To: Design office
Subject: Locking differential for our front axle

We convert four wheel drive vehicles for farm, rescue and expedition work. On rough ground one front wheel lifts, spins and stops the vehicle. We want an air operated locking differential that replaces the carrier in the front axle. It should behave as an open differential on the road and tie both wheels together when the driver switches air on. Without air it must open again. At crawling pace it should lock within a quarter turn of one wheel against the other.

The axle stays as it is. The ring gear has a 134 mm bore and ten M12 bolts on a 160 mm circle, tightened to 137 Nm. The axle shafts have 36 spline teeth, module 1, 36.8 mm across. The housing has 80 mm bores for the bearings, ending in shoulders 198 mm apart and open to 66 mm behind. The ring gear's seat belongs 131 mm from the shoulder on its toothed side, but axles differ, so our fitters must be able to set it 1 mm either way. Beyond the ring gear, the drive pinion leaves room for 140 mm diameter.

One wheel can take 2,200 Nm, and the ring gear loads either bearing with up to 30 kN. The carrier turns at up to 1,000 rpm in gear oil, between -15 and 110 °C. The vehicle's compressor and valve supply 6 to 10.3 bar. The air enters through a fitting in the housing wall, up to 120 mm of line from the bearing bore.

One person fits the unit lying under the vehicle, so it should weigh no more than 14 kg with its bearings.

We expect to sell 2,000 a year, as a mid-priced product: sound, but not a racing part. It will be made by a forging and gear works, whose drills reach no deeper than ten times their diameter.

The designer's answer:

**What the axle leaves me**

The axle fixes both ends and the middle: ring gear, shafts and housing bores. I am free in the gears, the lock and the way the air gets in. I size for 2,500 Nm at one wheel, about 14 % over the request, and set the other limits a little wider too: 1,200 rpm and -20 to 120 °C. The worst case is locked, with all of that torque going to the wheel whose gear is not held directly. The pinions then push 2,500 Nm into each side gear, and the lock takes 2,500 Nm back.

The bearing must fit an 80 mm bore and let a 36.8 mm axle through. A 40 mm journal around a 37 mm bore has a 1.5 mm wall, too little to carry load and air. A 50 x 80 x 20 bearing gives a stout journal but short rollers. I take 33109, 45 x 80 x 26, which leaves a 4 mm wall.

The ring gear has to slide over the barrel, so the barrel must stay under 134 mm, which also keeps it within the 140 mm room. I make it 124 mm, with a spherical seat of 47 mm radius inside for the pinions. The 15 mm wall between them holds the shaft ends and their pins.

**Four pinions in a closed barrel**

Two pinions on one shaft would be cheaper. With four, each mesh carries 2,500 Nm / 4 / 31.5 mm = 19.8 kN. On about 15 mm of face, with a mean module of 3.9 and a form factor of 0.31, that is some 1,090 MPa at the pinion's root, about half the static strength of a carburised tooth. Two pinions would double it, so I use four, with 10 teeth against 16.

They turn on one long and two short 19 mm shafts, which meet in a spider block. Each pinion loads its shaft with about 40 kN, or 100 MPa over 19 x 21 mm of bore. Two flats on the unloaded sides of the shaft carry oil to the dished washer behind the pinion. Four slanted 19 mm holes let the oil into the case.

A one-piece case with side windows would avoid a joint. But four shaft holes around a 124 mm barrel leave about 73 mm between them, and the side gears are 84 mm. So I split the carrier at the ring gear flange, with an 86 mm mouth. Each bolt gives roughly 137 Nm / (0.2 x 12 mm) = 57 kN. Ten of them at 80 mm radius, with friction of 0.15, hold 6.8 kNm at the joint, against the 2.5 kNm that the lock puts into the cap. Until the ring gear is on, two countersunk M6 screws hold the cap.

**Where to lock, and how to push**

Tying one side gear to the carrier stops the pinions, and so holds the other gear too. A dog clutch at the hub, at 23 mm radius, would see 109 kN. At the gear's rim, near 41 mm, it sees 62 kN, so I put sixteen dogs there. A ring-shaped clutch gear always sits in the cap's teeth and slides 5 mm to bridge into the gear. Engaged, it overlaps the cap by 4.4 mm and the gear by 4.5 mm. After the entry chamfer, the flat contact is about 2.75 x 4.2 mm a tooth, which gives 330 MPa if all sixteen share. One dog pitch is 22.5° against the carrier, or 45° between the wheels.

A piston that stands still in the housing would need no rotating seal, but its push would have to pass the bearing through a 4 mm journal wall. Air passes through a 1.5 mm hole. So the piston turns with the carrier: a bonded seal in a ring groove of 84 to 104 mm in the cap. Its 2,950 mm² gives 1,770 N at 6 bar. The bought wave spring, 23 N/mm and 20 mm free, presses with 173 N open and 288 N locked. A step in the case stops the clutch gear at 7.5 mm of spring height, so the spring never takes the piston's full force.

**Getting air past the bearing**

A fixed seal housing surrounds the end of the long journal. Two O-rings run on a ground 44.95 mm land, either side of a groove that feeds the port at every angle. The surface speed is 2.4 m/s at 1,000 rpm. A static fit with 10 to 20 % squeeze would run hot, so I use rings slightly larger than the land and grooves that close them onto it with 7.4 % squeeze. They are FKM, since nitrile ages quickly in oil at 110 °C.

From the port, the direct way is a drilling along the journal wall. A 2 mm hole 44 mm long is 22 diameters, and the drills reach ten. Instead I mill a channel 1.5 mm deep into the journal's bore and close it with a pressed liner. A 5 mm feed, 45 mm or nine diameters deep, runs in from a bolt pocket to meet it, and a sealed set screw plugs the mouth. A short hole opens into the piston groove.

The price is a weaker journal. Bored to 39 mm and with the channel, it has a section modulus of about 3,700 mm³. At 30 kN and a 13 mm lever that is 105 MPa, and I estimate a little over twice that in the 1 mm fillet.

The seal housing centres in the axle's bore for the bearing cup and is clamped between cup and shims. Setting the shims therefore does not move the rings off the port. Its steel air tube comes curled within 30 mm radius, so it passes through the 66 mm shims and opening. The fitter then bends it out.

**Making 2,000 a year**

Case and cap are 42CrMo4 forgings, tempered to 30 HRC and then machined. Both need draft and grinding stock. The cap is hardened at seal land, hub bore and teeth, and blackened. Its back is a cone with bolt pockets, to save mass.

Gears and pinions are 16MnCr5, forged with finished teeth. That pays at 8,000 pinions a year, and it needs flanks that draw from the die. They are then carburised and ground on their running faces. The clutch gear is turned from tube and broached, so its teeth are open at both ends. Shafts are turned, carburised and ground. Pins are cold headed. Washers and shim packs are cut from hard strip. Bearings, O-rings, spring and standard screws are bought.

**Closing it up**

The case stands dome down. A washer and the side gear go in, then each pinion with its dished washer, drawn 5 mm inwards to clear the mouth. Block and shafts follow, with the pins from below, then the locking gear, its washer and the spring. The cap gets its liner, plug, oiled seal and clutch gear, and closes the case. After an air test come the bearings, the seal housing with its brazed tube, and the shims. The seal needs a thin sleeve to carry its inner lip past the cap's teeth.

**Check against the request**

- Ring gear and axle splines: met in nominal size, 134 mm pilot, ten holes on 160 mm, 36 teeth. The pilot still needs a tolerance to suit the ring gear's bore.
- Housing: met. Ring gear seat to shoulder is 100.5 + 26 + 1.5 + 3 = 131 mm; the seal side takes 67 mm.
- Setting by 1 mm: met, with packs of 0.5 to 2.5 mm around the nominal 1.5 mm.
- Room of 140 mm: met, 134 mm at the pilot.
- Mass of 14 kg: met by estimate, about 12 kg; to be weighed.
- 2,200 Nm: not fully shown. At 2,500 Nm the pinion roots see about half their static strength, but the dog figure counts on all sixteen sharing. Pinion roots and bending of the cross shafts are the weak spots. Root fatigue, the dogs' real share and the long shaft, which also takes load from the short ones through the block, are to be worked out before release, then tested.
- 30 kN on a bearing: the bearing's static rating of about 110 kN covers it; its life is to be worked out from the vehicle's usual loads. The journal's stress reverses every turn, so the fillet needs a fatigue sum and is to be tested.
- 1,000 rpm and -15 to 110 °C: to be tested. Light squeeze trades cold sealing for cool running, and these FKM rings should not run below -20 °C.
- Locking at 6 bar: met, 1,770 N against about 340 N of spring and lip friction. Sealing at 10.3 bar is to be tested.
- Locking within a quarter turn: met by geometry, an eighth; to be tried on a vehicle.
- Open on the road: met; without air the clutch gear stands at least 0.4 mm clear of the locking gear.
- Opening without air: met only once torque falls. With friction of 0.1 on both sets of dogs, the spring frees the clutch below about 35 Nm, less what the seal's lips take. Whether that will do is a question for the buyer, and still open.
- 120 mm of line: met, 149 mm beyond the first bend.
- Drill depth: met, nine diameters at most in the air feed.
- Mid price: not costed; the forgings, gears and bought parts have to be priced first.

The bearing's cage has a recess 2.5 mm deep in the seal housing, to be checked against the bearing we buy.

design.py (build123d, millimetres) builds the pieces and their assembly, and ends with product, the parts list, where each made piece names the folder of its shop programs. Its other words: bodies: what moves as one, the first standing still; joins: how the copies of a body hold; joints: a tree, each at 0 in the pose drawn; stops: copies that meet at the end of a range; couples: gears, screws, belts and cables; springs: their two ends; order: each copy with the way it comes from, and how far; show: about six seconds of the product at work; stands: false if it is held, hung or bolted down; mounted: what a wall, door or bench holds; part_of: the larger machine; yearly: how many are made in a year; spec: the ratings, loads, sizes and flows of such a product; tolerances: datums, sizes and fits that matter, by piece.

FILE: design.py
"""Air operated locking differential for a front axle, with its bearings, shims and seal housing fitted."""
from math import acos, asin, atan, cos, degrees, pi, radians, sin, sqrt, tan

from build123d import *


# Case, cap and clutch are drawn along z from the ring gear face; bevel gears, shafts and block from the gears' apex.
EDGE = 0.5  # broken edges
LEAD = 1  # lead-in chamfers
RUN = 0.06  # running fits, off the shaft
END_PLAY = 0.1

# Flange, for a ring gear with a 134 mm bore and M12 bolts
FLANGE_D, FLANGE_T = 183, 5
PILOT_D, PILOT_L, PILOT_ROOT = 134, 10.5, 1
BOLTS, BOLT_CIRCLE, BOLT_HOLE, SCREW_ANGLE = 10, 160, 12.5, 90
SPIGOT_D, SPIGOT_L, SPIGOT_PLAY = 112, 5, 0.03
SCREW_D, SCREW_L, SCREW_HEAD, SCREW_KEY, SCREW_HOLE, SCREW_SINK = 6, 16, 13.44, 4, 6.6, 14  # ISO 10642 M6

# Tapered roller bearing 33109, its cone pressed on
BEARING_BORE, BEARING_D, BEARING_W, CUP_W = 45, 80, 26, 20.5
RIB_D, CAGE_D, CAGE_Z, CONE_CORNER = 62, 72, 3, 1.5
RACE_BIG, RACE_SMALL, SMALL_RIB_D, SMALL_RIB_W = 74, 65, 53, 2
SEAT_D, SEAT_ROOT = BEARING_BORE + 0.02, 1
SHIM_D, SHIM_BORE, SHIM_T, MASTER_T = 79.5, 66, 1.5, 3

# Case
COVE_D, COVE_Z, COVE_R = 133, 12, 18.5
BARREL_D, BARREL_FROM, BARREL_TO = 124, 24, 73
DOME_D, DOME_R, DOME_TOP_D, DOME_TO = 107.5, 62.5, 66.5, 94.5
NECK_D, NECK_R, SHOULDER_D = 63, 7.5, 57
SHOULDER_Z, CASE_JOURNAL = 100.5, 23  # the shoulder's place is distance C
APEX_Z, SHAFT_HOLE = 32, 19
OIL_HOLE, OIL_SLANT, OIL_DEPTH = 19, 45, 40
PIN_CIRCLE, SCALLOP_D, SCALLOP_CIRCLE = 110, 31, 128
SPHERE_R, MOUTH_D, FLOOR_CHAMFER = 47, 86, 7
SPRING_BORE, SPRING_SEAT_Z = 101, 10

# Flange cap
CAP_RIM, CAP_T, CAP_BACK_D = 5, 26, 144.5
BOSS_D, BOSS_FOOT_D, BOSS_H = 61, 72, 1.5
CAP_JOURNAL, LAND_D, LAND_L = 38, 44.95, 12.5  # the land is the bright, hardened band that the O-rings run on
POCKET_D, POCKET_FLOOR = 31, 5.5
SPOT_D, SPOT_FLOOR = 13, 15.5
PULLER_D, PULLER_CIRCLE = 25, 74
PISTON_IN, PISTON_OUT, PISTON_FLOOR = 84, 104, -22
AIR_ANGLE, PORT_D, PORT_SINK, OUTLET_D = 72, 1.5, 2.1, 3  # air drillings; an O-ring slides over the port at assembly
# No drill reaches along the journal's wall, so a channel in its bore, closed by a liner, takes the air past the bearing
CHANNEL_D, CHANNEL_DEPTH = 12, 1.5
LINER_D, LINER_PRESS, LINER_EDGE = 39, 0.03, 0.3
FEED_D, FEED_Z = 5, -26.5  # outward in the back wall
PLUG_D, PLUG_L, PLUG_TAP = 6, 6, 8  # a set screw in sealant closes the feed

# Bevel gears; angles are from each gear's axis
PINIONS, PINION_TEETH, GEAR_TEETH, PRESSURE_ANGLE = 4, 10, 16, 25
PINION_ROOT, PINION_TIP, GEAR_ROOT, GEAR_TIP = 26, 38.5, 50, 62.5
ROOT_ROUND, ROOT_DRAFT = 1.3, 10  # height of the root fillet; least pressure angle, so that the teeth draw from the die
TOOTH_SHIFT, BACKLASH = 0.7, 0.4  # mm at the heel
PINION_FORM = (PINION_TEETH, GEAR_TEETH, PINION_ROOT, PINION_TIP, TOOTH_SHIFT)
GEAR_FORM = (GEAR_TEETH, PINION_TEETH, GEAR_ROOT, GEAR_TIP, -TOOTH_SHIFT)
PINION_D, PINION_LAND_D, PINION_TOE = 54, 53.5, 24
COLLAR_D, COLLAR_L, COLLAR_DRAFT = 25, 4, 7  # ties the pinion's teeth together at the toe
GEAR_D, GEAR_FRONT, GEAR_DISH_D, GEAR_TOE_D, GEAR_BACK = PISTON_IN, 18, 41, 51, 34
HUB_BORE, HUB_L, AXLE_BORE = 46, 12, 37
SPLINES, SPLINE_PITCH_D, SPLINE_D, SPLINE_BORE = 36, 36, 37.2, 35.3  # ISO 4156, module 1, 45 degrees, for a 36.8 mm axle
SPLINE_SPACE = 1.65  # at the pitch circle, for a tooth of 1.57, with room for the quench
SPLINE_MOUTH, SPLINE_LEAD = 38, 1.5  # leads the axle in, and its snap ring in and out
WASHER_T, WASHER_D, WASHER_BORE, DISH_D, DISH_BORE = 1, 68, 47.2, 37, 19.4
BLOCK_D, BLOCK_BORE, BLOCK_W = 46, 30, 28
SHAFT_D, SHAFT_L = SHAFT_HOLE - RUN, 122
SHORT_L = 48
FLAT_FROM, FLAT_TO, FLAT_DEPTH = 22, 47, 0.8  # oil flats under each pinion, on the two sides that carry no load

# Retaining pin, M8, fitted with thread lock
PIN_HEAD_D, PIN_HEAD_H, PIN_HEAD_R = 11.5, 2, 0.8
PIN_THREAD, PIN_THREAD_L, PIN_D, PIN_L, PIN_KEY = 8, 12, 6.4, 52, 4
PIN_HOLE, PIN_HOLE_L, PIN_TAP = 6.8, 54, 15
PIN_RELIEF_D, PIN_RELIEF_L = 8.5, 2  # room for the thread's run-out under the head

# Dog clutch and its piston
DOGS, DOG_ROOT_D, DOG_GAP, DOG_GAP_R, DOG_PLAY, DOG_CHAMFER = 16, 72, 8, 3.25, 0.4, 0.3
STROKE, CLUTCH_CLEAR, CLUTCH_TEETH_W, GEAR_DOG_L = 5, 0.5, 10, 5.5
CLUTCH_D, CLUTCH_BORE = PISTON_OUT - 0.2, PISTON_IN + 1.5
SEAL_H, SEAL_CLEAR, LIP_T, LIP_H, LIP_PRESS = 4, 0.5, 1.2, 1.5, 0.45
RING_D, RING_ID, RING_T = PISTON_OUT - 1, PISTON_IN + 1, 1.5
SPRING_D, SPRING_W, SPRING_T, SPRING_WAVES, SPRING_TURNS = 99, 6, 1, 3.5, 3
SPRING_FREE, SPRING_RATE = 20, 23  # 170 N unlocked and 290 N locked, against 1730 N from the piston at 586 kPa

# Seal housing, with rotary glands for two O-rings BS133: the rings are larger than the land, and the grooves close them onto it
RING_BORE, RING_CORD, GROOVE_D, GROOVE_W = 45.69, 2.62, 49.8, 2.8  # 7 % squeeze
HOUSING_BORE, HOUSING_D, HOUSING_L, HOUSING_FLANGE = LAND_D + 0.4, 64, 12.5, 4
REGISTER_D, BORE_EDGE = BEARING_D - 0.03, 0.3  # the flange centres in the axle's seat for the bearing cup
RELIEF_D, RELIEF, CAGE_ROOM_D, CAGE_ROOM = 66, 0.5, 52, 2.5  # clear of the bearing's cone and cage
OIL_WAYS, OIL_WAY_D = 4, 6  # feed the bearing behind the flange
RING_PITCH, AIR_GROOVE_D, AIR_GROOVE_W, AIR_GROOVE_AT = 6, 55, 1.5, 5.8
SOCKET_D, SOCKET_L, SOCKET_PILOT = 3.3, 4, 2.2

# Air tube, supplied curled so that it passes through the shims; the fitter bends its end out to the bulkhead fitting and trims it
TUBE_D, TUBE_WALL, TUBE_RISE, TUBE_BEND = 3.2, 0.5, 7, 7
CURL_R, CURL_ANGLE, TUBE_TAIL = 26.5, 300, 10
SOCKET_AT = (-TUBE_BEND, CURL_R)

# Places along the axis
SPLIT_Z = -FLANGE_T
CAP_BACK_Z = SPLIT_Z - CAP_T
BOSS_Z = CAP_BACK_Z - BOSS_H
CAP_END_Z = BOSS_Z - CAP_JOURNAL
CASE_END_Z = SHOULDER_Z + CASE_JOURNAL
THRUST = GEAR_BACK + WASHER_T + END_PLAY  # apex to each thrust face
HUB_FLOOR = THRUST + HUB_L
CLUTCH_Z = APEX_Z - GEAR_BACK - CLUTCH_CLEAR  # front of the clutch gear, unlocked
DOG_FLOOR_Z = CLUTCH_Z - CLUTCH_TEETH_W
SEAL_Z = PISTON_FLOOR + SEAL_CLEAR
CLUTCH_BACK_Z = SEAL_Z + SEAL_H
HOUSING_Z = BOSS_Z - BEARING_W
PORT_Z = HOUSING_Z - AIR_GROOVE_AT
TUBE_Z = HOUSING_Z - HOUSING_L + SOCKET_L
SPIGOT_R = (SPIGOT_D - SPIGOT_PLAY) / 2
LINER_R = (LINER_D + LINER_PRESS) / 2
CHANNEL_R = LINER_D / 2 + CHANNEL_DEPTH - CHANNEL_D / 2
CHANNEL_FROM, CHANNEL_TO = PORT_Z - PORT_D / 2 - EDGE, FEED_Z + FEED_D / 2 + EDGE
FEED_R = (BOLT_CIRCLE - POCKET_D) / 2
PISTON_R = (PISTON_IN + PISTON_OUT) / 4
HEEL_R = SPHERE_R - WASHER_T - END_PLAY
SPHERE_HALF = sqrt(SPHERE_R**2 - (MOUTH_D / 2) ** 2)

# Turned outlines: (radius, z), or (radius, z, R) for an arc that ends there; a positive R runs clockwise
CASE_OUTSIDE = [
    (SEAT_D / 2 - LEAD, CASE_END_Z), (SEAT_D / 2, CASE_END_Z - LEAD), (SEAT_D / 2, SHOULDER_Z + SEAT_ROOT),
    (SEAT_D / 2 + SEAT_ROOT, SHOULDER_Z, -SEAT_ROOT), (SHOULDER_D / 2, SHOULDER_Z), (NECK_D / 2, DOME_TO, -NECK_R),
    (DOME_TOP_D / 2, DOME_TO), (DOME_D / 2, BARREL_TO, DOME_R), (BARREL_D / 2 - EDGE, BARREL_TO),
    (BARREL_D / 2, BARREL_TO - EDGE), (BARREL_D / 2, BARREL_FROM), (COVE_D / 2, COVE_Z, -COVE_R), (PILOT_D / 2, PILOT_L),
    (PILOT_D / 2, PILOT_ROOT), (PILOT_D / 2 + PILOT_ROOT, 0, -PILOT_ROOT), (FLANGE_D / 2 - EDGE, 0), (FLANGE_D / 2, -EDGE)]
CASE_RIM = [(FLANGE_D / 2, SPLIT_Z + EDGE), (FLANGE_D / 2 - EDGE, SPLIT_Z)]
CASE_INSIDE = [
    (SPIGOT_D / 2 + LEAD, SPLIT_Z), (SPIGOT_D / 2, SPLIT_Z + LEAD), (SPIGOT_D / 2, CLUTCH_Z + STROKE),
    (SPRING_BORE / 2, CLUTCH_Z + STROKE), (SPRING_BORE / 2, SPRING_SEAT_Z), (MOUTH_D / 2, SPRING_SEAT_Z),
    (MOUTH_D / 2, APEX_Z - SPHERE_HALF), (MOUTH_D / 2, APEX_Z + SPHERE_HALF, -SPHERE_R),
    (MOUTH_D / 2, APEX_Z + THRUST - FLOOR_CHAMFER), (MOUTH_D / 2 - FLOOR_CHAMFER, APEX_Z + THRUST),
    (HUB_BORE / 2 + LEAD, APEX_Z + THRUST), (HUB_BORE / 2, APEX_Z + THRUST + LEAD), (HUB_BORE / 2, APEX_Z + HUB_FLOOR),
    (AXLE_BORE / 2, APEX_Z + HUB_FLOOR)]
CASE_AXLE_BORE = [(AXLE_BORE / 2, CASE_END_Z - EDGE), (AXLE_BORE / 2 + EDGE, CASE_END_Z)]
CAP_OUTSIDE = [
    (LAND_D / 2 - EDGE, CAP_END_Z), (LAND_D / 2, CAP_END_Z + LEAD), (LAND_D / 2, CAP_END_Z + LAND_L),
    (SEAT_D / 2, CAP_END_Z + LAND_L + EDGE), (SEAT_D / 2, BOSS_Z - SEAT_ROOT), (SEAT_D / 2 + SEAT_ROOT, BOSS_Z, SEAT_ROOT),
    (BOSS_D / 2, BOSS_Z), (BOSS_FOOT_D / 2, CAP_BACK_Z), (CAP_BACK_D / 2, CAP_BACK_Z), (FLANGE_D / 2, SPLIT_Z - CAP_RIM)]
CAP_FRONT = [
    (FLANGE_D / 2, SPLIT_Z - EDGE), (FLANGE_D / 2 - EDGE, SPLIT_Z), (SPIGOT_R + LEAD, SPLIT_Z),
    (SPIGOT_R, SPLIT_Z + LEAD, LEAD), (SPIGOT_R, SPLIT_Z + SPIGOT_L - EDGE), (SPIGOT_R - EDGE, SPLIT_Z + SPIGOT_L)]
CAP_INSIDE = [
    (PISTON_OUT / 2 + EDGE, SPLIT_Z + SPIGOT_L), (PISTON_OUT / 2, SPLIT_Z + SPIGOT_L - LEAD), (PISTON_OUT / 2, APEX_Z - THRUST),
    (HUB_BORE / 2 + LEAD, APEX_Z - THRUST), (HUB_BORE / 2, APEX_Z - THRUST - LEAD), (HUB_BORE / 2, APEX_Z - HUB_FLOOR + EDGE),
    (HUB_BORE / 2 - EDGE, APEX_Z - HUB_FLOOR, EDGE), (LINER_D / 2, APEX_Z - HUB_FLOOR),
    (LINER_D / 2, CAP_END_Z + LINER_EDGE), (LINER_D / 2 + LINER_EDGE, CAP_END_Z)]
LINER_OUTSIDE = [(LINER_R - LINER_EDGE, APEX_Z - HUB_FLOOR), (LINER_R, APEX_Z - HUB_FLOOR - LEAD), (LINER_R, CAP_END_Z)]
LINER_INSIDE = [(AXLE_BORE / 2 + EDGE, CAP_END_Z), (AXLE_BORE / 2, CAP_END_Z + LEAD), (AXLE_BORE / 2, APEX_Z - HUB_FLOOR)]  # leads the axle in
GEAR_FACE = [
    (GEAR_DISH_D / 2, GEAR_FRONT), (GEAR_TOE_D / 2, GEAR_TOE_D / 2 / tan(radians(GEAR_TIP))),
    (GEAR_D / 2, GEAR_D / 2 / tan(radians(GEAR_TIP)))]
GEAR_HUB = [
    ((HUB_BORE - RUN) / 2 + EDGE, GEAR_BACK), ((HUB_BORE - RUN) / 2, GEAR_BACK + EDGE, EDGE),
    ((HUB_BORE - RUN) / 2, GEAR_BACK + HUB_L - LEAD), (HUB_BORE / 2 - LEAD, GEAR_BACK + HUB_L)]
SPLINE_FRONT = [(SPLINE_MOUTH / 2, GEAR_FRONT), (SPLINE_MOUTH / 2 - SPLINE_LEAD, GEAR_FRONT + SPLINE_LEAD)]
SPLINE_BACK = [(SPLINE_MOUTH / 2, GEAR_BACK + HUB_L), (SPLINE_MOUTH / 2 - SPLINE_LEAD, GEAR_BACK + HUB_L - SPLINE_LEAD)]
PINION_COLLAR = [
    (0, PINION_TOE), (COLLAR_D / 2, PINION_TOE), (COLLAR_D / 2 + COLLAR_L * tan(radians(COLLAR_DRAFT)), PINION_TOE + COLLAR_L), (0, PINION_TOE + COLLAR_L)]
PINION_LAND = [  # heel of the teeth, drafted for the forging die
    (PINION_LAND_D / 2, PINION_LAND_D / 2 / tan(radians(PINION_TIP))), (PINION_D / 2, sqrt(HEEL_R**2 - (PINION_D / 2) ** 2))]
CLUTCH_NOSE = [  # its bore; the nose follows the seal into the groove
    (CLUTCH_BORE / 2, CLUTCH_BACK_Z), (CLUTCH_BORE / 2, DOG_FLOOR_Z - EDGE), (CLUTCH_BORE / 2 - EDGE, DOG_FLOOR_Z, -EDGE)]
HOUSING_OUTSIDE = [
    (HOUSING_D / 2 - EDGE, HOUSING_L), (HOUSING_D / 2, HOUSING_L - EDGE), (HOUSING_D / 2, HOUSING_FLANGE),
    (REGISTER_D / 2 - EDGE, HOUSING_FLANGE), (REGISTER_D / 2, HOUSING_FLANGE - EDGE), (REGISTER_D / 2, 0)]
HOUSING_INSIDE = [
    (RELIEF_D / 2, 0), (RELIEF_D / 2, RELIEF), (HOUSING_BORE / 2 + BORE_EDGE, RELIEF), (HOUSING_BORE / 2, RELIEF + BORE_EDGE),
    (HOUSING_BORE / 2, HOUSING_L - BORE_EDGE), (HOUSING_BORE / 2 + BORE_EDGE, HOUSING_L)]
PIN_OUTLINE = [
    (0, PIN_HEAD_H), (PIN_HEAD_D / 2 - PIN_HEAD_R, PIN_HEAD_H), (PIN_HEAD_D / 2, PIN_HEAD_H - PIN_HEAD_R, PIN_HEAD_R),
    (PIN_HEAD_D / 2, EDGE), (PIN_HEAD_D / 2 - EDGE, 0, EDGE), (PIN_THREAD / 2, 0), (PIN_THREAD / 2, -PIN_THREAD_L),
    (PIN_D / 2, -PIN_THREAD_L - LEAD), (PIN_D / 2, 2 * LEAD - PIN_L), (PIN_D / 2 - LEAD, -PIN_L), (0, -PIN_L)]


def section(points):
    """A closed outline in the XZ plane, to be revolved about Z."""
    with BuildSketch() as sketch:
        with BuildLine():
            for start, end in zip(points, points[1:] + [points[0][:2]]):
                if len(end) == 3:
                    RadiusArc(start[:2], end[:2], end[2])
                else:
                    Line(start[:2], end)
        make_face()
    return Plane.XZ * sketch.sketch.face()


def ring(outer, bore, z0, z1):
    return [(bore / 2, z0), (outer / 2, z0), (outer / 2, z1), (bore / 2, z1)]


def polar(r, angle, z=0):
    return Vector(r * cos(radians(angle)), r * sin(radians(angle)), z)


def drilling(at, along, d, depth):
    """The room that a 118 degree drill leaves; depth is that of its full diameter."""
    point = d / 2 / tan(radians(59))
    return Plane(at, z_dir=along) * Solid.revolve(section([(0, -d), (d / 2, -d), (d / 2, depth), (0, depth + point)]), 360, Axis.Z)


def flank(form, steps):
    """A spherical involute from the root fillet to just past the tip: (angle from the axis, turn from the middle of the gap)."""
    teeth, mate, root, tip, shift = form
    pitch = atan(teeth / mate)
    base = asin(sin(pitch) * cos(radians(PRESSURE_ANGLE)))
    low = asin(sin(base) / cos(radians(ROOT_DRAFT)))

    def involute(cone):
        if cone < low:
            return involute(low) - (low - cone) * tan(radians(ROOT_DRAFT)) / sin(low)
        return acos(cos(cone) / cos(base)) / sin(base) - acos(tan(base) / tan(cone))

    half = pi / teeth / 2 + (BACKLASH / 2 - shift) / (2 * HEEL_R * sin(pitch)) - involute(pitch)
    cones = [radians(root + ROOT_ROUND + (tip + 0.5 - root - ROOT_ROUND) * i / steps) for i in range(steps + 1)]
    return [(cone, half + involute(cone)) for cone in cones]


def ray(cone, turn):
    return Vector(sin(cone) * cos(turn), sin(cone) * sin(turn), cos(cone))


def tooth_gaps(form, first=0, curve=None):
    """The gaps of a straight bevel gear, lofted from toe to heel; the first lies so many degrees from +X."""
    teeth, mate, root, tip, _ = form
    pitch_line, ends = ray(atan(teeth / mate), 0), []
    for distance in (HEEL_R / 2.5, HEEL_R * 1.35):
        def point(cone, turn):
            return ray(cone, turn) * (distance / ray(cone, turn).dot(pitch_line))

        one, other = ([point(cone, side * turn) for cone, turn in curve or flank(form, 6)] for side in (1, -1))
        bottom, over = point(radians(root), 0), point(radians(tip + 3), 0)
        ends.append(Wire([
            Edge.make_spline(one[::-1]), Edge.make_three_point_arc(one[0], bottom, other[0]), Edge.make_spline(other),
            Edge.make_line(other[-1], over), Edge.make_line(over, one[-1])]))
    gap = Solid.make_loft(ends, ruled=True)
    return [gap.rotate(Axis.Z, first + 360 / teeth * i) for i in range(teeth)]


def spline_outline():
    corners = [(d, side * degrees((SPLINE_SPACE + SPLINE_PITCH_D - d) / SPLINE_PITCH_D))
               for d, side in ((SPLINE_BORE, -1), (SPLINE_D, -1), (SPLINE_D, 1), (SPLINE_BORE, 1))]
    return [tuple(polar(d / 2, 360 / SPLINES * i + turn))[:2] for i in range(SPLINES) for d, turn in corners]


def dogs(play=0):
    """The outlines of the clutch gaps; less the play, those of the teeth that run in them."""
    length = PISTON_R - DOG_ROOT_D / 2
    with BuildSketch() as sketch:
        with PolarLocations((DOG_ROOT_D + length) / 2, DOGS):
            RectangleRounded(length - 2 * play, DOG_GAP - 2 * play, DOG_GAP_R - play)
    return sketch.sketch.faces()


def dog_gaps():
    """The room of the clutch gaps, upward from their filleted floors."""
    outlines = dogs()
    with BuildPart() as gaps:
        extrude(outlines, CLUTCH_TEETH_W)
        fillet(gaps.edges().group_by(Axis.Z)[0], EDGE)
    return gaps.part


def clutch_opening():
    with BuildSketch() as sketch:
        Circle(CLUTCH_BORE / 2)
        add(dogs(DOG_PLAY), mode=Mode.SUBTRACT)
        fillet([v for v in sketch.vertices() if Vector(v).length > PISTON_IN / 2], EDGE)
    return sketch.sketch.face()


def air_drillings():
    """Mouth, direction, diameter and depth of the feed, the port in the seal land and the outlet to the piston."""
    inward = polar(-1, AIR_ANGLE)
    return [
        (polar(FEED_R, AIR_ANGLE, FEED_Z), inward, FEED_D, FEED_R - LINER_D / 2),
        (polar(LAND_D / 2, AIR_ANGLE, PORT_Z), inward, PORT_D, (LAND_D - LINER_D) / 2),
        (polar(PISTON_R, AIR_ANGLE, PISTON_FLOOR), (0, 0, -1), OUTLET_D, PISTON_FLOOR - FEED_Z)]

def make_case():
    with BuildPart() as case:
        revolve(section(CASE_OUTSIDE + CASE_RIM + CASE_INSIDE + CASE_AXLE_BORE), Axis.Z)
        with PolarLocations(BOLT_CIRCLE / 2, BOLTS):
            Hole(BOLT_HOLE / 2, FLANGE_T)
        with PolarLocations(BOLT_CIRCLE / 2, 2, SCREW_ANGLE):
            CounterSinkHole(SCREW_HOLE / 2, SCREW_SINK / 2, FLANGE_T, 90)
        with BuildSketch(Plane.XY.offset(BARREL_TO)):  # room for the pin heads
            with PolarLocations(SCALLOP_CIRCLE / 2, PINIONS):
                Circle(SCALLOP_D / 2)
        extrude(amount=DOME_TO - BARREL_TO, mode=Mode.SUBTRACT)
        for angle in range(0, 360, 360 // PINIONS):
            pin = polar(PIN_CIRCLE / 2, angle, BARREL_TO)
            add(drilling(pin, (0, 0, -1), PIN_HOLE, PIN_HOLE_L), mode=Mode.SUBTRACT)
            with Locations(pin):
                Hole(PIN_THREAD / 2, PIN_TAP)
            add(drilling(pin, (0, 0, -1), PIN_RELIEF_D, PIN_RELIEF_L), mode=Mode.SUBTRACT)
            with BuildSketch(Plane((0, 0, APEX_Z), z_dir=polar(1, angle))):
                Circle(SHAFT_HOLE / 2)
            extrude(amount=PILOT_D / 2, mode=Mode.SUBTRACT)
            between = angle + 180 / PINIONS
            with Locations(Plane(polar(BARREL_D / 2, between, BARREL_TO), z_dir=polar(tan(radians(OIL_SLANT)), between, 1))):
                Hole(OIL_HOLE / 2, OIL_DEPTH)
    return case.part


def make_flange_cap():
    groove = section(ring(PISTON_OUT, PISTON_IN, PISTON_FLOOR, APEX_Z - THRUST))
    with BuildPart() as cap:
        revolve(section(CAP_OUTSIDE + CAP_FRONT + CAP_INSIDE), Axis.Z)
        revolve(groove.fillet_2d(EDGE, groove.vertices().group_by(Axis.Z)[0]), Axis.Z, mode=Mode.SUBTRACT)
        with Locations((0, 0, DOG_FLOOR_Z)):
            add(dog_gaps(), mode=Mode.SUBTRACT)
        with Locations(Plane((0, 0, CAP_BACK_Z), x_dir=(1, 0, 0), z_dir=(0, 0, -1))):
            with PolarLocations(BOLT_CIRCLE / 2, BOLTS):
                CounterBoreHole(BOLT_HOLE / 2, POCKET_D / 2, CAP_T - POCKET_FLOOR, CAP_T)
            with PolarLocations(BOLT_CIRCLE / 2, 2, SCREW_ANGLE):
                CounterBoreHole(SCREW_D / 2, SPOT_D / 2, CAP_T - SPOT_FLOOR, CAP_T)
        with BuildSketch(Plane.XY.offset(CAP_BACK_Z)):  # notches for a bearing puller
            with PolarLocations(PULLER_CIRCLE / 2, 2, SCREW_ANGLE):
                Circle(PULLER_D / 2)
        extrude(amount=-BOSS_H, mode=Mode.SUBTRACT)
        with BuildSketch(Plane.XY.offset(CHANNEL_FROM)):
            with PolarLocations(CHANNEL_R, 1, AIR_ANGLE):
                Circle(CHANNEL_D / 2)
        extrude(amount=CHANNEL_TO - CHANNEL_FROM, mode=Mode.SUBTRACT)
        for hole in air_drillings():
            add(drilling(*hole), mode=Mode.SUBTRACT)
        with Locations(Plane(polar(FEED_R, AIR_ANGLE, FEED_Z), z_dir=polar(1, AIR_ANGLE))):
            Hole(PLUG_D / 2, PLUG_TAP)
        with Locations(Plane(polar(LAND_D / 2, AIR_ANGLE, PORT_Z), z_dir=polar(1, AIR_ANGLE))):
            CounterSinkHole(PORT_D / 2, PORT_SINK / 2, LEAD, 90)
    return cap.part


def make_journal_liner():
    with BuildPart() as liner:
        revolve(section(LINER_OUTSIDE + LINER_INSIDE), Axis.Z)
    return liner.part


def gear_back(chamfer):
    return [(GEAR_D / 2, GEAR_BACK - chamfer), (GEAR_D / 2 - chamfer, GEAR_BACK)] + GEAR_HUB


def make_side_gear(chamfer=FLOOR_CHAMFER):
    with BuildPart() as gear:
        revolve(section(SPLINE_FRONT[::-1] + GEAR_FACE + gear_back(chamfer) + SPLINE_BACK), Axis.Z)
        add(tooth_gaps(GEAR_FORM), mode=Mode.SUBTRACT)
        with BuildSketch():
            Polygon(*spline_outline(), align=None)
        extrude(amount=GEAR_BACK + HUB_L, mode=Mode.SUBTRACT)
    return gear.part


def make_locking_gear():
    blank = make_side_gear(EDGE)
    with BuildPart() as gear:
        add(blank)
        with Locations((0, 0, GEAR_BACK - GEAR_DOG_L)):
            add(dog_gaps(), mode=Mode.SUBTRACT)
    return gear.part


def make_pinion():
    toe = (PINION_TOE * tan(radians(PINION_TIP)), PINION_TOE)
    with BuildPart() as pinion:
        revolve(section([(0, PINION_TOE), toe] + PINION_LAND + [(0, HEEL_R, -HEEL_R)]), Axis.Z)
        add(tooth_gaps(PINION_FORM, 180 / PINION_TEETH), mode=Mode.SUBTRACT)
        revolve(section(PINION_COLLAR), Axis.Z)
        Hole(SHAFT_HOLE / 2, SPHERE_R)
    return pinion.part


def make_pinion_washer():
    with BuildPart() as washer:
        with BuildSketch():
            Circle(DISH_D / 2)
            Circle(DISH_BORE / 2, mode=Mode.SUBTRACT)
        extrude(amount=2 * SPHERE_R)
        Sphere(SPHERE_R, mode=Mode.INTERSECT)
        Sphere(SPHERE_R - WASHER_T, mode=Mode.SUBTRACT)
    return washer.part


def flat_ring(outer, bore, thickness, edge=0):
    with BuildPart() as part:
        with BuildSketch():
            Circle(outer / 2)
            Circle(bore / 2, mode=Mode.SUBTRACT)
        extrude(amount=thickness)
        if edge:
            chamfer(part.edges().filter_by(GeomType.CIRCLE), edge)
    return part.part


def make_side_washer():
    return flat_ring(WASHER_D, WASHER_BORE, WASHER_T)


def make_shim_pack():  # one leaf of the thickness that the fitter works out
    return flat_ring(SHIM_D, SHIM_BORE, SHIM_T)


def make_master_shim():
    return flat_ring(SHIM_D, SHIM_BORE, MASTER_T, EDGE)


def make_seal_ring():
    return flat_ring(RING_D, RING_ID, RING_T)


def make_spider_block():
    blank = flat_ring(BLOCK_D, BLOCK_BORE, BLOCK_W, LEAD)
    with BuildPart() as block:
        with Locations((0, 0, -BLOCK_W / 2)):
            add(blank)
        with Locations(Plane.XZ, Plane.YZ):
            Hole(SHAFT_HOLE / 2, BLOCK_D)
    return block.part


def cross_shaft(length, pins):
    with BuildPart() as shaft:
        with BuildSketch(Plane.XY.offset(SHAFT_L / 2)):
            Circle(SHAFT_D / 2)
        extrude(amount=-length)
        chamfer(shaft.edges().filter_by(GeomType.CIRCLE), EDGE)
        with Locations(*[Plane((0, 0, side * PIN_CIRCLE / 2), z_dir=(1, 0, 0)) for side in pins]):
            Hole(PIN_HOLE / 2, SHAFT_D)
        with BuildSketch(Plane.XZ):
            with Locations(*[(side * (SHAFT_D - FLAT_DEPTH), end * (FLAT_FROM + FLAT_TO) / 2) for end in pins for side in (1, -1)]):
                RectangleRounded(SHAFT_D, FLAT_TO - FLAT_FROM, EDGE)
        extrude(amount=SHAFT_D, both=True, mode=Mode.SUBTRACT)
    return shaft.part


def make_long_shaft():
    return cross_shaft(SHAFT_L, (1, -1))


def make_short_shaft():
    return cross_shaft(SHORT_L, (1,))


def make_retaining_pin():
    with BuildPart() as pin:
        revolve(section(PIN_OUTLINE), Axis.Z)
        with BuildSketch(Plane.XY.offset(PIN_HEAD_H)):
            RegularPolygon(PIN_KEY / 2, 6, major_radius=False)
        extrude(amount=-PIN_KEY, mode=Mode.SUBTRACT)
    return pin.part


def make_clutch_gear():
    opening = clutch_opening()
    with BuildPart() as clutch:
        with BuildSketch(Plane.XY.offset(CLUTCH_BACK_Z)):
            Circle(CLUTCH_D / 2)
        extrude(amount=CLUTCH_Z - CLUTCH_BACK_Z)
        chamfer(clutch.edges().filter_by(GeomType.CIRCLE), EDGE)
        extrude(opening, CLUTCH_BACK_Z, (0, 0, 1), mode=Mode.SUBTRACT)
        revolve(section(CLUTCH_NOSE + [(0, DOG_FLOOR_Z), (0, CLUTCH_BACK_Z)]), Axis.Z, mode=Mode.SUBTRACT)
        chamfer(clutch.faces().sort_by(Axis.Z)[-1].inner_wires()[0].edges(), DOG_CHAMFER)  # the ends that slide into mesh
    return clutch.part


def make_bonded_seal():
    """Two lips that face the air; the steel ring is bonded to its flat back."""
    half, back = (PISTON_OUT - PISTON_IN) / 4, SEAL_H - RING_T
    lip = [(half - EDGE, back), (half + LIP_PRESS, 0), (half + LIP_PRESS - LIP_T, 0), (half - EDGE - LIP_T, LIP_H)]
    with BuildPart() as seal:
        revolve(section([(PISTON_R + r, z) for r, z in lip] + [(PISTON_R - r, z) for r, z in lip[::-1]]), Axis.Z)
    return seal.part


def make_wave_spring():
    """Flat wire, crest to crest, at the fitted height."""
    pitch, crests = (SPRING_SEAT_Z - CLUTCH_Z + END_PLAY) / SPRING_TURNS, round(2 * SPRING_WAVES)
    levels = [i // crests * pitch + i % 2 * (pitch - SPRING_T - END_PLAY) for i in range(crests * SPRING_TURNS)]
    heights = [a + (b - a) * (1 - cos(pi * i / 8)) / 2 for a, b in zip(levels, levels[1:]) for i in range(8)] + levels[-1:]
    edges = [Edge.make_spline([polar(r, i * 180 / SPRING_WAVES / 8, z) for i, z in enumerate(heights)], parameters=list(range(len(heights))))
             for r in (SPRING_D / 2, SPRING_D / 2 - SPRING_W)]
    with BuildPart() as spring:
        extrude(Face.make_surface_from_curves(*edges), SPRING_T, (0, 0, 1))
    return spring.part


def make_seal_housing():
    with BuildPart() as housing:
        revolve(section(HOUSING_OUTSIDE + HOUSING_INSIDE), Axis.Z)
        revolve(section(ring(RELIEF_D, CAGE_ROOM_D, 0, CAGE_ROOM)), Axis.Z, mode=Mode.SUBTRACT)
        with PolarLocations(HOUSING_D / 2, OIL_WAYS, 180 / OIL_WAYS):
            Hole(OIL_WAY_D / 2, HOUSING_L)
        with Locations((0, 0, AIR_GROOVE_AT)):
            Cylinder(AIR_GROOVE_D / 2, AIR_GROOVE_W, mode=Mode.SUBTRACT)
            with Locations((0, 0, -RING_PITCH / 2), (0, 0, RING_PITCH / 2)):
                Cylinder(GROOVE_D / 2, GROOVE_W, mode=Mode.SUBTRACT)
        for d, depth in ((SOCKET_D, SOCKET_L), (SOCKET_PILOT, HOUSING_L - AIR_GROOVE_AT)):
            add(drilling((*SOCKET_AT, HOUSING_L), (0, 0, -1), d, depth), mode=Mode.SUBTRACT)
    return housing.part


def tube_path():
    """Up from the floor of the socket, then round the axle."""
    with BuildLine() as path:
        rise = Line(SOCKET_AT, (*SOCKET_AT, TUBE_RISE))
        bend = TangentArc(rise @ 1, (0, CURL_R, TUBE_RISE + TUBE_BEND), tangent=rise % 1)
        curl = TangentArc(bend @ 1, polar(CURL_R, 90 - CURL_ANGLE, TUBE_RISE + TUBE_BEND), tangent=bend % 1)
        Line(curl @ 1, curl @ 1 + (curl % 1) * TUBE_TAIL)
    return path.wire()


def make_air_tube():
    path = tube_path()
    with BuildPart() as tube:
        with BuildSketch():
            with Locations(SOCKET_AT):
                Circle(TUBE_D / 2)
                Circle(TUBE_D / 2 - TUBE_WALL, mode=Mode.SUBTRACT)
        sweep(path=path)
    return tube.part


def make_bearing_cone():
    """z = 0 lies on the shoulder; inner ring, rollers and cage are one solid"""
    front, back = BEARING_W - CUP_W, BEARING_W - SMALL_RIB_W
    taper = (RACE_BIG - RACE_SMALL) / 2 / CUP_W
    with BuildPart() as cone:
        revolve(section([
            (BEARING_BORE / 2 + CONE_CORNER, 0), (RIB_D / 2, 0), (RIB_D / 2, CAGE_Z), (CAGE_D / 2, CAGE_Z), (CAGE_D / 2, front),
            (RACE_BIG / 2 - RUN, front), (RACE_SMALL / 2 - RUN + taper * SMALL_RIB_W, back), (SMALL_RIB_D / 2, back),
            (SMALL_RIB_D / 2, BEARING_W), (BEARING_BORE / 2, BEARING_W), (BEARING_BORE / 2, CONE_CORNER)]), Axis.Z)
    return cone.part


def make_bearing_cup():
    front = BEARING_W - CUP_W
    with BuildPart() as cup:
        revolve(section([(RACE_BIG / 2, front), (BEARING_D / 2, front), (BEARING_D / 2, BEARING_W), (RACE_SMALL / 2, BEARING_W)]), Axis.Z)
        chamfer(cup.edges().filter_by(GeomType.CIRCLE).group_by(SortBy.RADIUS)[-1], EDGE)
    return cup.part


def make_o_ring():
    """As fitted: its groove makes it 2 % smaller."""
    with BuildPart() as o_ring:
        Torus((LAND_D + GROOVE_D) / 4, RING_CORD / 2)
    return o_ring.part


def make_cap_screw():
    with BuildPart() as screw:
        revolve(section([(0, 0), (SCREW_HEAD / 2, 0), (SCREW_D / 2, (SCREW_D - SCREW_HEAD) / 2), (SCREW_D / 2, EDGE - SCREW_L),
                         (SCREW_D / 2 - EDGE, -SCREW_L), (0, -SCREW_L)]), Axis.Z)
        with BuildSketch():
            RegularPolygon(SCREW_KEY / 2, 6, major_radius=False)
        extrude(amount=-SCREW_KEY * 2 / 3, mode=Mode.SUBTRACT)
    return screw.part


def make_plug_screw():
    with BuildPart() as screw:
        Cylinder(PLUG_D / 2, PLUG_L, align=(Align.CENTER, Align.CENTER, Align.MAX))
        chamfer(screw.edges().sort_by(Axis.Z)[0], EDGE)
        with BuildSketch():
            RegularPolygon(PLUG_D / 4, 6, major_radius=False)
        extrude(amount=-PLUG_L * 2 / 5, mode=Mode.SUBTRACT)
    return screw.part


AXIS_Z = FLANGE_D / 2


def right(z):
    """A place on the axle, with the piece's z toward the dome."""
    return Location((z, 0, AXIS_Z), (0, 90, 0))


def left(z):
    return Location((z, 0, AXIS_Z), (0, -90, 0))

def spoke(i):
    """The apex, with the piece's z along pinion i (down, far, up, near) and its x along the axle."""
    return right(APEX_Z) * Plane((0, 0, 0), (0, 0, 1), polar(1, 360 / PINIONS * i)).location


def on_axle(z, r=0, angle=0):
    return tuple((right(0) * Pos(polar(r, angle, z))).position)


if __name__ == "__main__":
    pinion, dished, washer, short_shaft = make_pinion(), make_pinion_washer(), make_side_washer(), make_short_shaft()
    pin, screw, o_ring = make_retaining_pin(), make_cap_screw(), make_o_ring()
    cone, cup, shim, master = make_bearing_cone(), make_bearing_cup(), make_shim_pack(), make_master_shim()
    assembly = Compound(children=[
        right(0) * make_case(),  # Case-1
        right(0) * make_flange_cap(),  # Flange cap-1
        *[right((SCREW_HEAD - SCREW_SINK) / 2) * place * screw for place in PolarLocations(BOLT_CIRCLE / 2, 2, SCREW_ANGLE)],  # Cap screw
        right(APEX_Z) * make_side_gear(),  # Side gear-1
        left(APEX_Z) * make_locking_gear(),  # Locking side gear-1
        right(APEX_Z + THRUST - WASHER_T) * washer,  # Side gear washer-1
        left(APEX_Z - THRUST + WASHER_T) * washer,  # Side gear washer-2
        *[spoke(i) * pinion for i in range(PINIONS)],  # Pinion
        *[spoke(i) * dished for i in range(PINIONS)],  # Pinion washer
        right(APEX_Z) * make_spider_block(),  # Spider block-1
        spoke(3) * make_long_shaft(),  # Long cross shaft-1
        *[spoke(i) * short_shaft for i in (0, 2)],  # Short cross shaft
        *[right(BARREL_TO) * place * pin for place in PolarLocations(PIN_CIRCLE / 2, PINIONS)],  # Retaining pin
        right(0) * make_clutch_gear(),  # Clutch gear-1
        right(CLUTCH_Z) * make_wave_spring(),  # Wave spring-1
        right(SEAL_Z) * make_bonded_seal(),  # Bonded seal-1
        right(CLUTCH_BACK_Z - RING_T) * make_seal_ring(),  # Seal ring-1
        right(0) * Plane(polar(FEED_R - EDGE, AIR_ANGLE, FEED_Z), z_dir=polar(1, AIR_ANGLE)).location * make_plug_screw(),  # Plug screw-1
        right(0) * make_journal_liner(),  # Journal liner-1
        right(SHOULDER_Z) * cone,  # Bearing cone-1
        right(SHOULDER_Z) * cup,  # Bearing cup-1
        right(SHOULDER_Z + BEARING_W) * shim,  # Shim pack-1
        right(SHOULDER_Z + BEARING_W + SHIM_T) * master,  # Master shim-1
        # The long journal's bearing, air feed and shims
        left(BOSS_Z) * cone,  # Bearing cone-2
        left(BOSS_Z) * cup,  # Bearing cup-2
        left(HOUSING_Z) * make_seal_housing(),  # Seal housing-1
        *[left(PORT_Z + side * RING_PITCH / 2) * o_ring for side in (1, -1)],  # O-ring
        left(TUBE_Z) * make_air_tube(),  # Air tube-1
        left(HOUSING_Z - HOUSING_FLANGE) * shim,  # Shim pack-2
        left(HOUSING_Z - HOUSING_FLANGE - SHIM_T) * master,  # Master shim-2
    ])


def copies(name, count):
    return [f"{name}-{i + 1}" for i in range(count)]


ALLOY = "alloy steel 42CrMo4"
CARBURISING = "case-hardening steel 16MnCr5"
BEARING = f"tapered roller bearing 33109, {BEARING_BORE} x {BEARING_D} x {BEARING_W}"
RIGHT, LEFT, APEX = [1, 0, 0], [-1, 0, 0], on_axle(APEX_Z)
OUTWARD = [Vector(0, 0, -1), Vector(0, 1, 0), Vector(0, 0, 1), Vector(0, -1, 0)]
AIR_SIDE = Vector(on_axle(0, 1, AIR_ANGLE)) - on_axle(0)

product = {
    "name": "Air operated locking differential",
    "yearly": 2000,
    "pieces": {
        "Case": {"folder": "case", "material": ALLOY, "finish": "steel",
                 "threads": [{"male": False, "d": PIN_THREAD, "pitch": 1.25, "from": list(polar(PIN_CIRCLE / 2, a, BARREL_TO)),
                              "to": list(polar(PIN_CIRCLE / 2, a, BARREL_TO - PIN_TAP))} for a in range(0, 360, 360 // PINIONS)]},
        "Flange cap": {"folder": "flange_cap", "material": ALLOY, "finish": "blackened steel"},
        "Journal liner": {"folder": "journal_liner", "material": ALLOY, "finish": "steel"},
        "Side gear": {"folder": "side_gear", "material": CARBURISING, "finish": "steel"},
        "Locking side gear": {"folder": "locking_gear", "material": CARBURISING, "finish": "steel"},
        "Pinion": {"folder": "pinion", "material": CARBURISING, "finish": "steel"},
        "Side gear washer": {"folder": "side_washer", "material": "spring steel", "finish": "steel"},
        "Pinion washer": {"folder": "pinion_washer", "material": "spring steel", "finish": "steel"},
        "Spider block": {"folder": "spider_block", "material": ALLOY, "finish": "steel"},
        "Long cross shaft": {"folder": "long_shaft", "material": CARBURISING, "finish": "steel"},
        "Short cross shaft": {"folder": "short_shaft", "material": CARBURISING, "finish": "steel"},
        "Retaining pin": {"folder": "retaining_pin", "material": "bolt steel 23MnB4", "finish": "steel",
                          "threads": [{"male": True, "d": PIN_THREAD, "pitch": 1.25, "from": [0, 0, 0], "to": [0, 0, -PIN_THREAD_L]}]},
        "Clutch gear": {"folder": "clutch_gear", "material": CARBURISING, "finish": "steel"},
        "Bonded seal": {"folder": "bonded_seal", "material": "rubber FKM", "finish": "black rubber"},
        "Seal ring": {"folder": "seal_ring", "material": "steel DC01", "finish": "steel"},
        "Seal housing": {"folder": "seal_housing", "material": "structural steel S355", "finish": "steel"},
        "Air tube": {"folder": "air_tube", "material": "mild steel S235", "finish": "steel"},
        "Shim pack": {"folder": "shim_pack", "material": "spring steel", "finish": "steel"},
        "Master shim": {"folder": "master_shim", "material": "steel C45", "finish": "blackened steel"},
        "Bearing cone": {"bought": BEARING, "material": "bearing steel 100Cr6", "finish": "steel"},
        "Bearing cup": {"bought": BEARING, "material": "bearing steel 100Cr6", "finish": "steel"},
        "Wave spring": {"bought": f"wave spring {SPRING_D} x {SPRING_D - 2 * SPRING_W} x {SPRING_T}, crest to crest, {SPRING_TURNS} turns, free length {SPRING_FREE}, {SPRING_RATE} N/mm",
                        "material": "spring steel", "finish": "steel"},
        "O-ring": {"bought": f"ORING {RING_BORE}x{RING_CORD}", "material": "rubber FKM", "finish": "black rubber"},
        "Cap screw": {"bought": f"ISO10642 M{SCREW_D}x{SCREW_L}"},
        "Plug screw": {"bought": f"ISO4026 M{PLUG_D}x{PLUG_L}"},
    },
    "bodies": {
        "axle housing": [*copies("Bearing cup", 2), *copies("Shim pack", 2), *copies("Master shim", 2), *copies("O-ring", 2), "Seal housing-1", "Air tube-1"],
        # the thrust washers float between their gears and the carrier
        "carrier": ["Case-1", "Flange cap-1", "Spider block-1", "Long cross shaft-1", "Plug screw-1", "Journal liner-1", "Wave spring-1",
                    *copies("Cap screw", 2), *copies("Short cross shaft", 2), *copies("Retaining pin", PINIONS),
                    *copies("Pinion washer", PINIONS), *copies("Side gear washer", 2), *copies("Bearing cone", 2)],
        "locking gear": ["Locking side gear-1"],
        "side gear": ["Side gear-1"],
        **{f"pinion {i + 1}": [f"Pinion-{i + 1}"] for i in range(PINIONS)},
        "clutch": ["Clutch gear-1", "Bonded seal-1", "Seal ring-1"],  # not fastened: air and spring keep the seal against the gear
    },
    "joins": [
        ["Bearing cone-1", "Case-1", "press"], ["Bearing cone-2", "Flange cap-1", "press"],
        ["Journal liner-1", "Flange cap-1", "press"],  # wet with retaining compound, which seals the fit
        ["Bonded seal-1", "Seal ring-1", "overmould"],
        ["Air tube-1", "Seal housing-1", "solder"],  # silver brazed with a torch
        # thread lock on screwed threads, which also seals the plug screw
        *[[screw, "Case-1", "glue"] for screw in copies("Retaining pin", PINIONS)],
        *[[screw, "Flange cap-1", "glue"] for screw in [*copies("Cap screw", 2), "Plug screw-1"]],
    ],
    "joints": [
        {"name": "drive", "type": "hinge", "on": "axle housing", "moves": "carrier", "at": APEX, "axis": RIGHT},
        {"name": "left axle", "type": "hinge", "on": "carrier", "moves": "locking gear", "at": APEX, "axis": RIGHT},
        {"name": "right axle", "type": "hinge", "on": "carrier", "moves": "side gear", "at": APEX, "axis": RIGHT},
        *[{"name": f"pinion {i + 1}", "type": "hinge", "on": "carrier", "moves": f"pinion {i + 1}",
           "at": list(way * PINION_TOE + APEX), "axis": list(way)} for i, way in enumerate(OUTWARD)],
        # it slides in only when its teeth face the gear's gaps, and then holds both axles to the carrier
        {"name": "lock", "type": "slide", "on": "carrier", "moves": "clutch", "at": on_axle(CLUTCH_Z), "axis": RIGHT, "range": [0, STROKE]},
    ],
    "stops": [
        {"joint": "lock", "at": 0, "between": ["Clutch gear-1", "Flange cap-1"]},
        {"joint": "lock", "at": STROKE, "between": ["Clutch gear-1", "Case-1"]},
    ],
    "couples": [
        *[{"follows": f"pinion {i + 1}", "drive": "left axle", "ratio": GEAR_TEETH / PINION_TEETH,
           "between": [f"Pinion-{i + 1}", "Locking side gear-1"]} for i in range(PINIONS)],
        {"follows": "right axle", "drive": "pinion 1", "ratio": -PINION_TEETH / GEAR_TEETH, "between": ["Side gear-1", "Pinion-1"]},  # all four mesh with it
    ],
    "springs": [{"copy": "Wave spring-1", "from": ["clutch", on_axle(CLUTCH_Z)], "to": ["carrier", on_axle(SPRING_SEAT_Z)]}],
    "order": [
        {"put": ["Case-1"]},
        {"put": ["Side gear washer-1"], "from": LEFT, "travel": 80},
        {"put": ["Side gear-1"], "from": LEFT, "travel": 90},
        *[{"put": [f"{name}-{i + 1}"], "path": [list(way * -5 + (-7, 0, 0)), [-70, 0, 0]]}
          for i, way in enumerate(OUTWARD) for name in ("Pinion washer", "Pinion")],
        {"put": ["Spider block-1"], "from": LEFT, "travel": 60},
        {"put": ["Long cross shaft-1"], "from": list(OUTWARD[3]), "travel": 130},
        {"put": ["Short cross shaft-1"], "from": list(OUTWARD[0]), "travel": 55},
        {"put": ["Short cross shaft-2"], "from": list(OUTWARD[2]), "travel": 55},
        {"put": copies("Retaining pin", PINIONS), "from": RIGHT, "travel": 60},
        {"put": ["Locking side gear-1"], "from": LEFT, "travel": 35},
        {"put": ["Side gear washer-2"], "from": LEFT, "travel": 20},
        {"put": ["Wave spring-1"], "from": LEFT, "travel": 30},
        {"group": "piston", "steps": [{"put": ["Seal ring-1"]}, {"put": ["Bonded seal-1"], "from": LEFT, "travel": 10}]},  # moulded on
        {"group": "cap", "steps": [
            {"put": ["Flange cap-1"]},
            {"put": ["Journal liner-1"], "from": LEFT, "travel": 60},
            {"put": ["Plug screw-1"], "from": list(AIR_SIDE), "travel": 35},
            {"put": ["@piston"], "from": RIGHT, "travel": 30},  # oiled, over a thin sleeve that keeps the inner lip off the teeth
            {"put": ["Clutch gear-1"], "from": RIGHT, "travel": 25}]},
        {"put": ["@cap"], "from": LEFT, "travel": 30},
        {"put": copies("Cap screw", 2), "from": RIGHT, "travel": 30},
        # in the vehicle the shims, seal housing and cups go into the halves of the axle housing, which then close over the carrier along its axis
        {"put": ["Bearing cone-1", "Bearing cup-1"], "from": RIGHT, "travel": 30},
        {"put": ["Bearing cone-2", "Bearing cup-2"], "from": LEFT, "travel": 45},
        {"group": "air feed", "steps": [
            {"put": ["Seal housing-1"]},
            {"put": ["Air tube-1"], "from": LEFT, "travel": 10},
            {"put": ["O-ring-1"], "from": RIGHT, "travel": 10},
            {"put": ["O-ring-2"], "from": LEFT, "travel": 10}]},
        {"put": ["@air feed"], "from": LEFT, "travel": 20},
        {"put": ["Shim pack-2"], "from": LEFT, "travel": 25},
        {"put": ["Master shim-2"], "from": LEFT, "travel": 25},
        {"put": ["Shim pack-1"], "from": RIGHT, "travel": 20},
        {"put": ["Master shim-1"], "from": RIGHT, "travel": 20},
    ],
    "show": [
        {"move": {"drive": 360, "left axle": 180}, "seconds": 2.5, "steady": True},  # open, in a bend
        {"move": {"lock": STROKE}, "seconds": 0.7},
        {"move": {"drive": 720}, "seconds": 2, "steady": True},  # locked
        {"move": {"lock": 0}, "seconds": 0.7},
    ],
    "tolerances": {  # bearing seats, spigot, liner and rotary seal
        "Case": {"features": [{"at": [SEAT_D / 2, 0, SHOULDER_Z + CASE_JOURNAL / 2], "size": "js5"},
                              {"at": [SPIGOT_D / 2, 0, SPLIT_Z + SPIGOT_L / 2], "size": "H7"}]},
        "Flange cap": {"features": [{"at": [SEAT_D / 2, 0, BOSS_Z - BEARING_W / 2], "size": "js5"},
                                    {"at": [SPIGOT_R, 0, SPLIT_Z + SPIGOT_L / 2], "size": "js7"},
                                    {"at": [LINER_D / 2, 0, BOSS_Z], "size": "H6"},
                                    {"at": [LAND_D / 2, 0, PORT_Z], "size": "h6", "ra": 0.4}]},
        "Journal liner": {"features": [{"at": [LINER_R, 0, BOSS_Z], "size": "js5"}]},
        "Seal housing": {"features": [{"at": [REGISTER_D / 2, 0, HOUSING_FLANGE / 2], "size": "h7"},
                                      *[{"at": [GROOVE_D / 2, 0, AIR_GROOVE_AT + side * RING_PITCH / 2], "size": "JS8"} for side in (1, -1)]]},
    },
    "stands": False,
    "part_of": "front axle of a four wheel drive vehicle",
    "mounted": [*copies("Bearing cup", 2), *copies("Shim pack", 2), *copies("Master shim", 2), "Seal housing-1"],
    "spec": {
        "size": [None, FLANGE_D, FLANGE_D], "grams": 12000, "use": "vehicle", "rpm": 1200,
        "celsius": [-20, 120],  # the FKM seals set the lower limit
        "mates": [["Case-1", f"PCD {BOLT_CIRCLE}"], ["Flange cap-1", f"PCD {BOLT_CIRCLE}"]],
        "work": [{"drive": "lock", "by": "fluid", "out": "lock", "travel": STROKE, "newtons": 340, "rated": 1730}],  # spring and lip friction; piston at 586 kPa
        "loads": [{"in": "Flange cap-1", "bar": 10.3}, {"joint": "left axle", "newton_metres": 2500}],
        "flows": [{"of": "air", "bar": 6.2, "in": tuple((left(TUBE_Z) * Pos(tube_path() @ 0.98)).position),
                   "out": on_axle(PISTON_FLOOR - 1, PISTON_R, AIR_ANGLE), "bore": PORT_D}],
    },
}
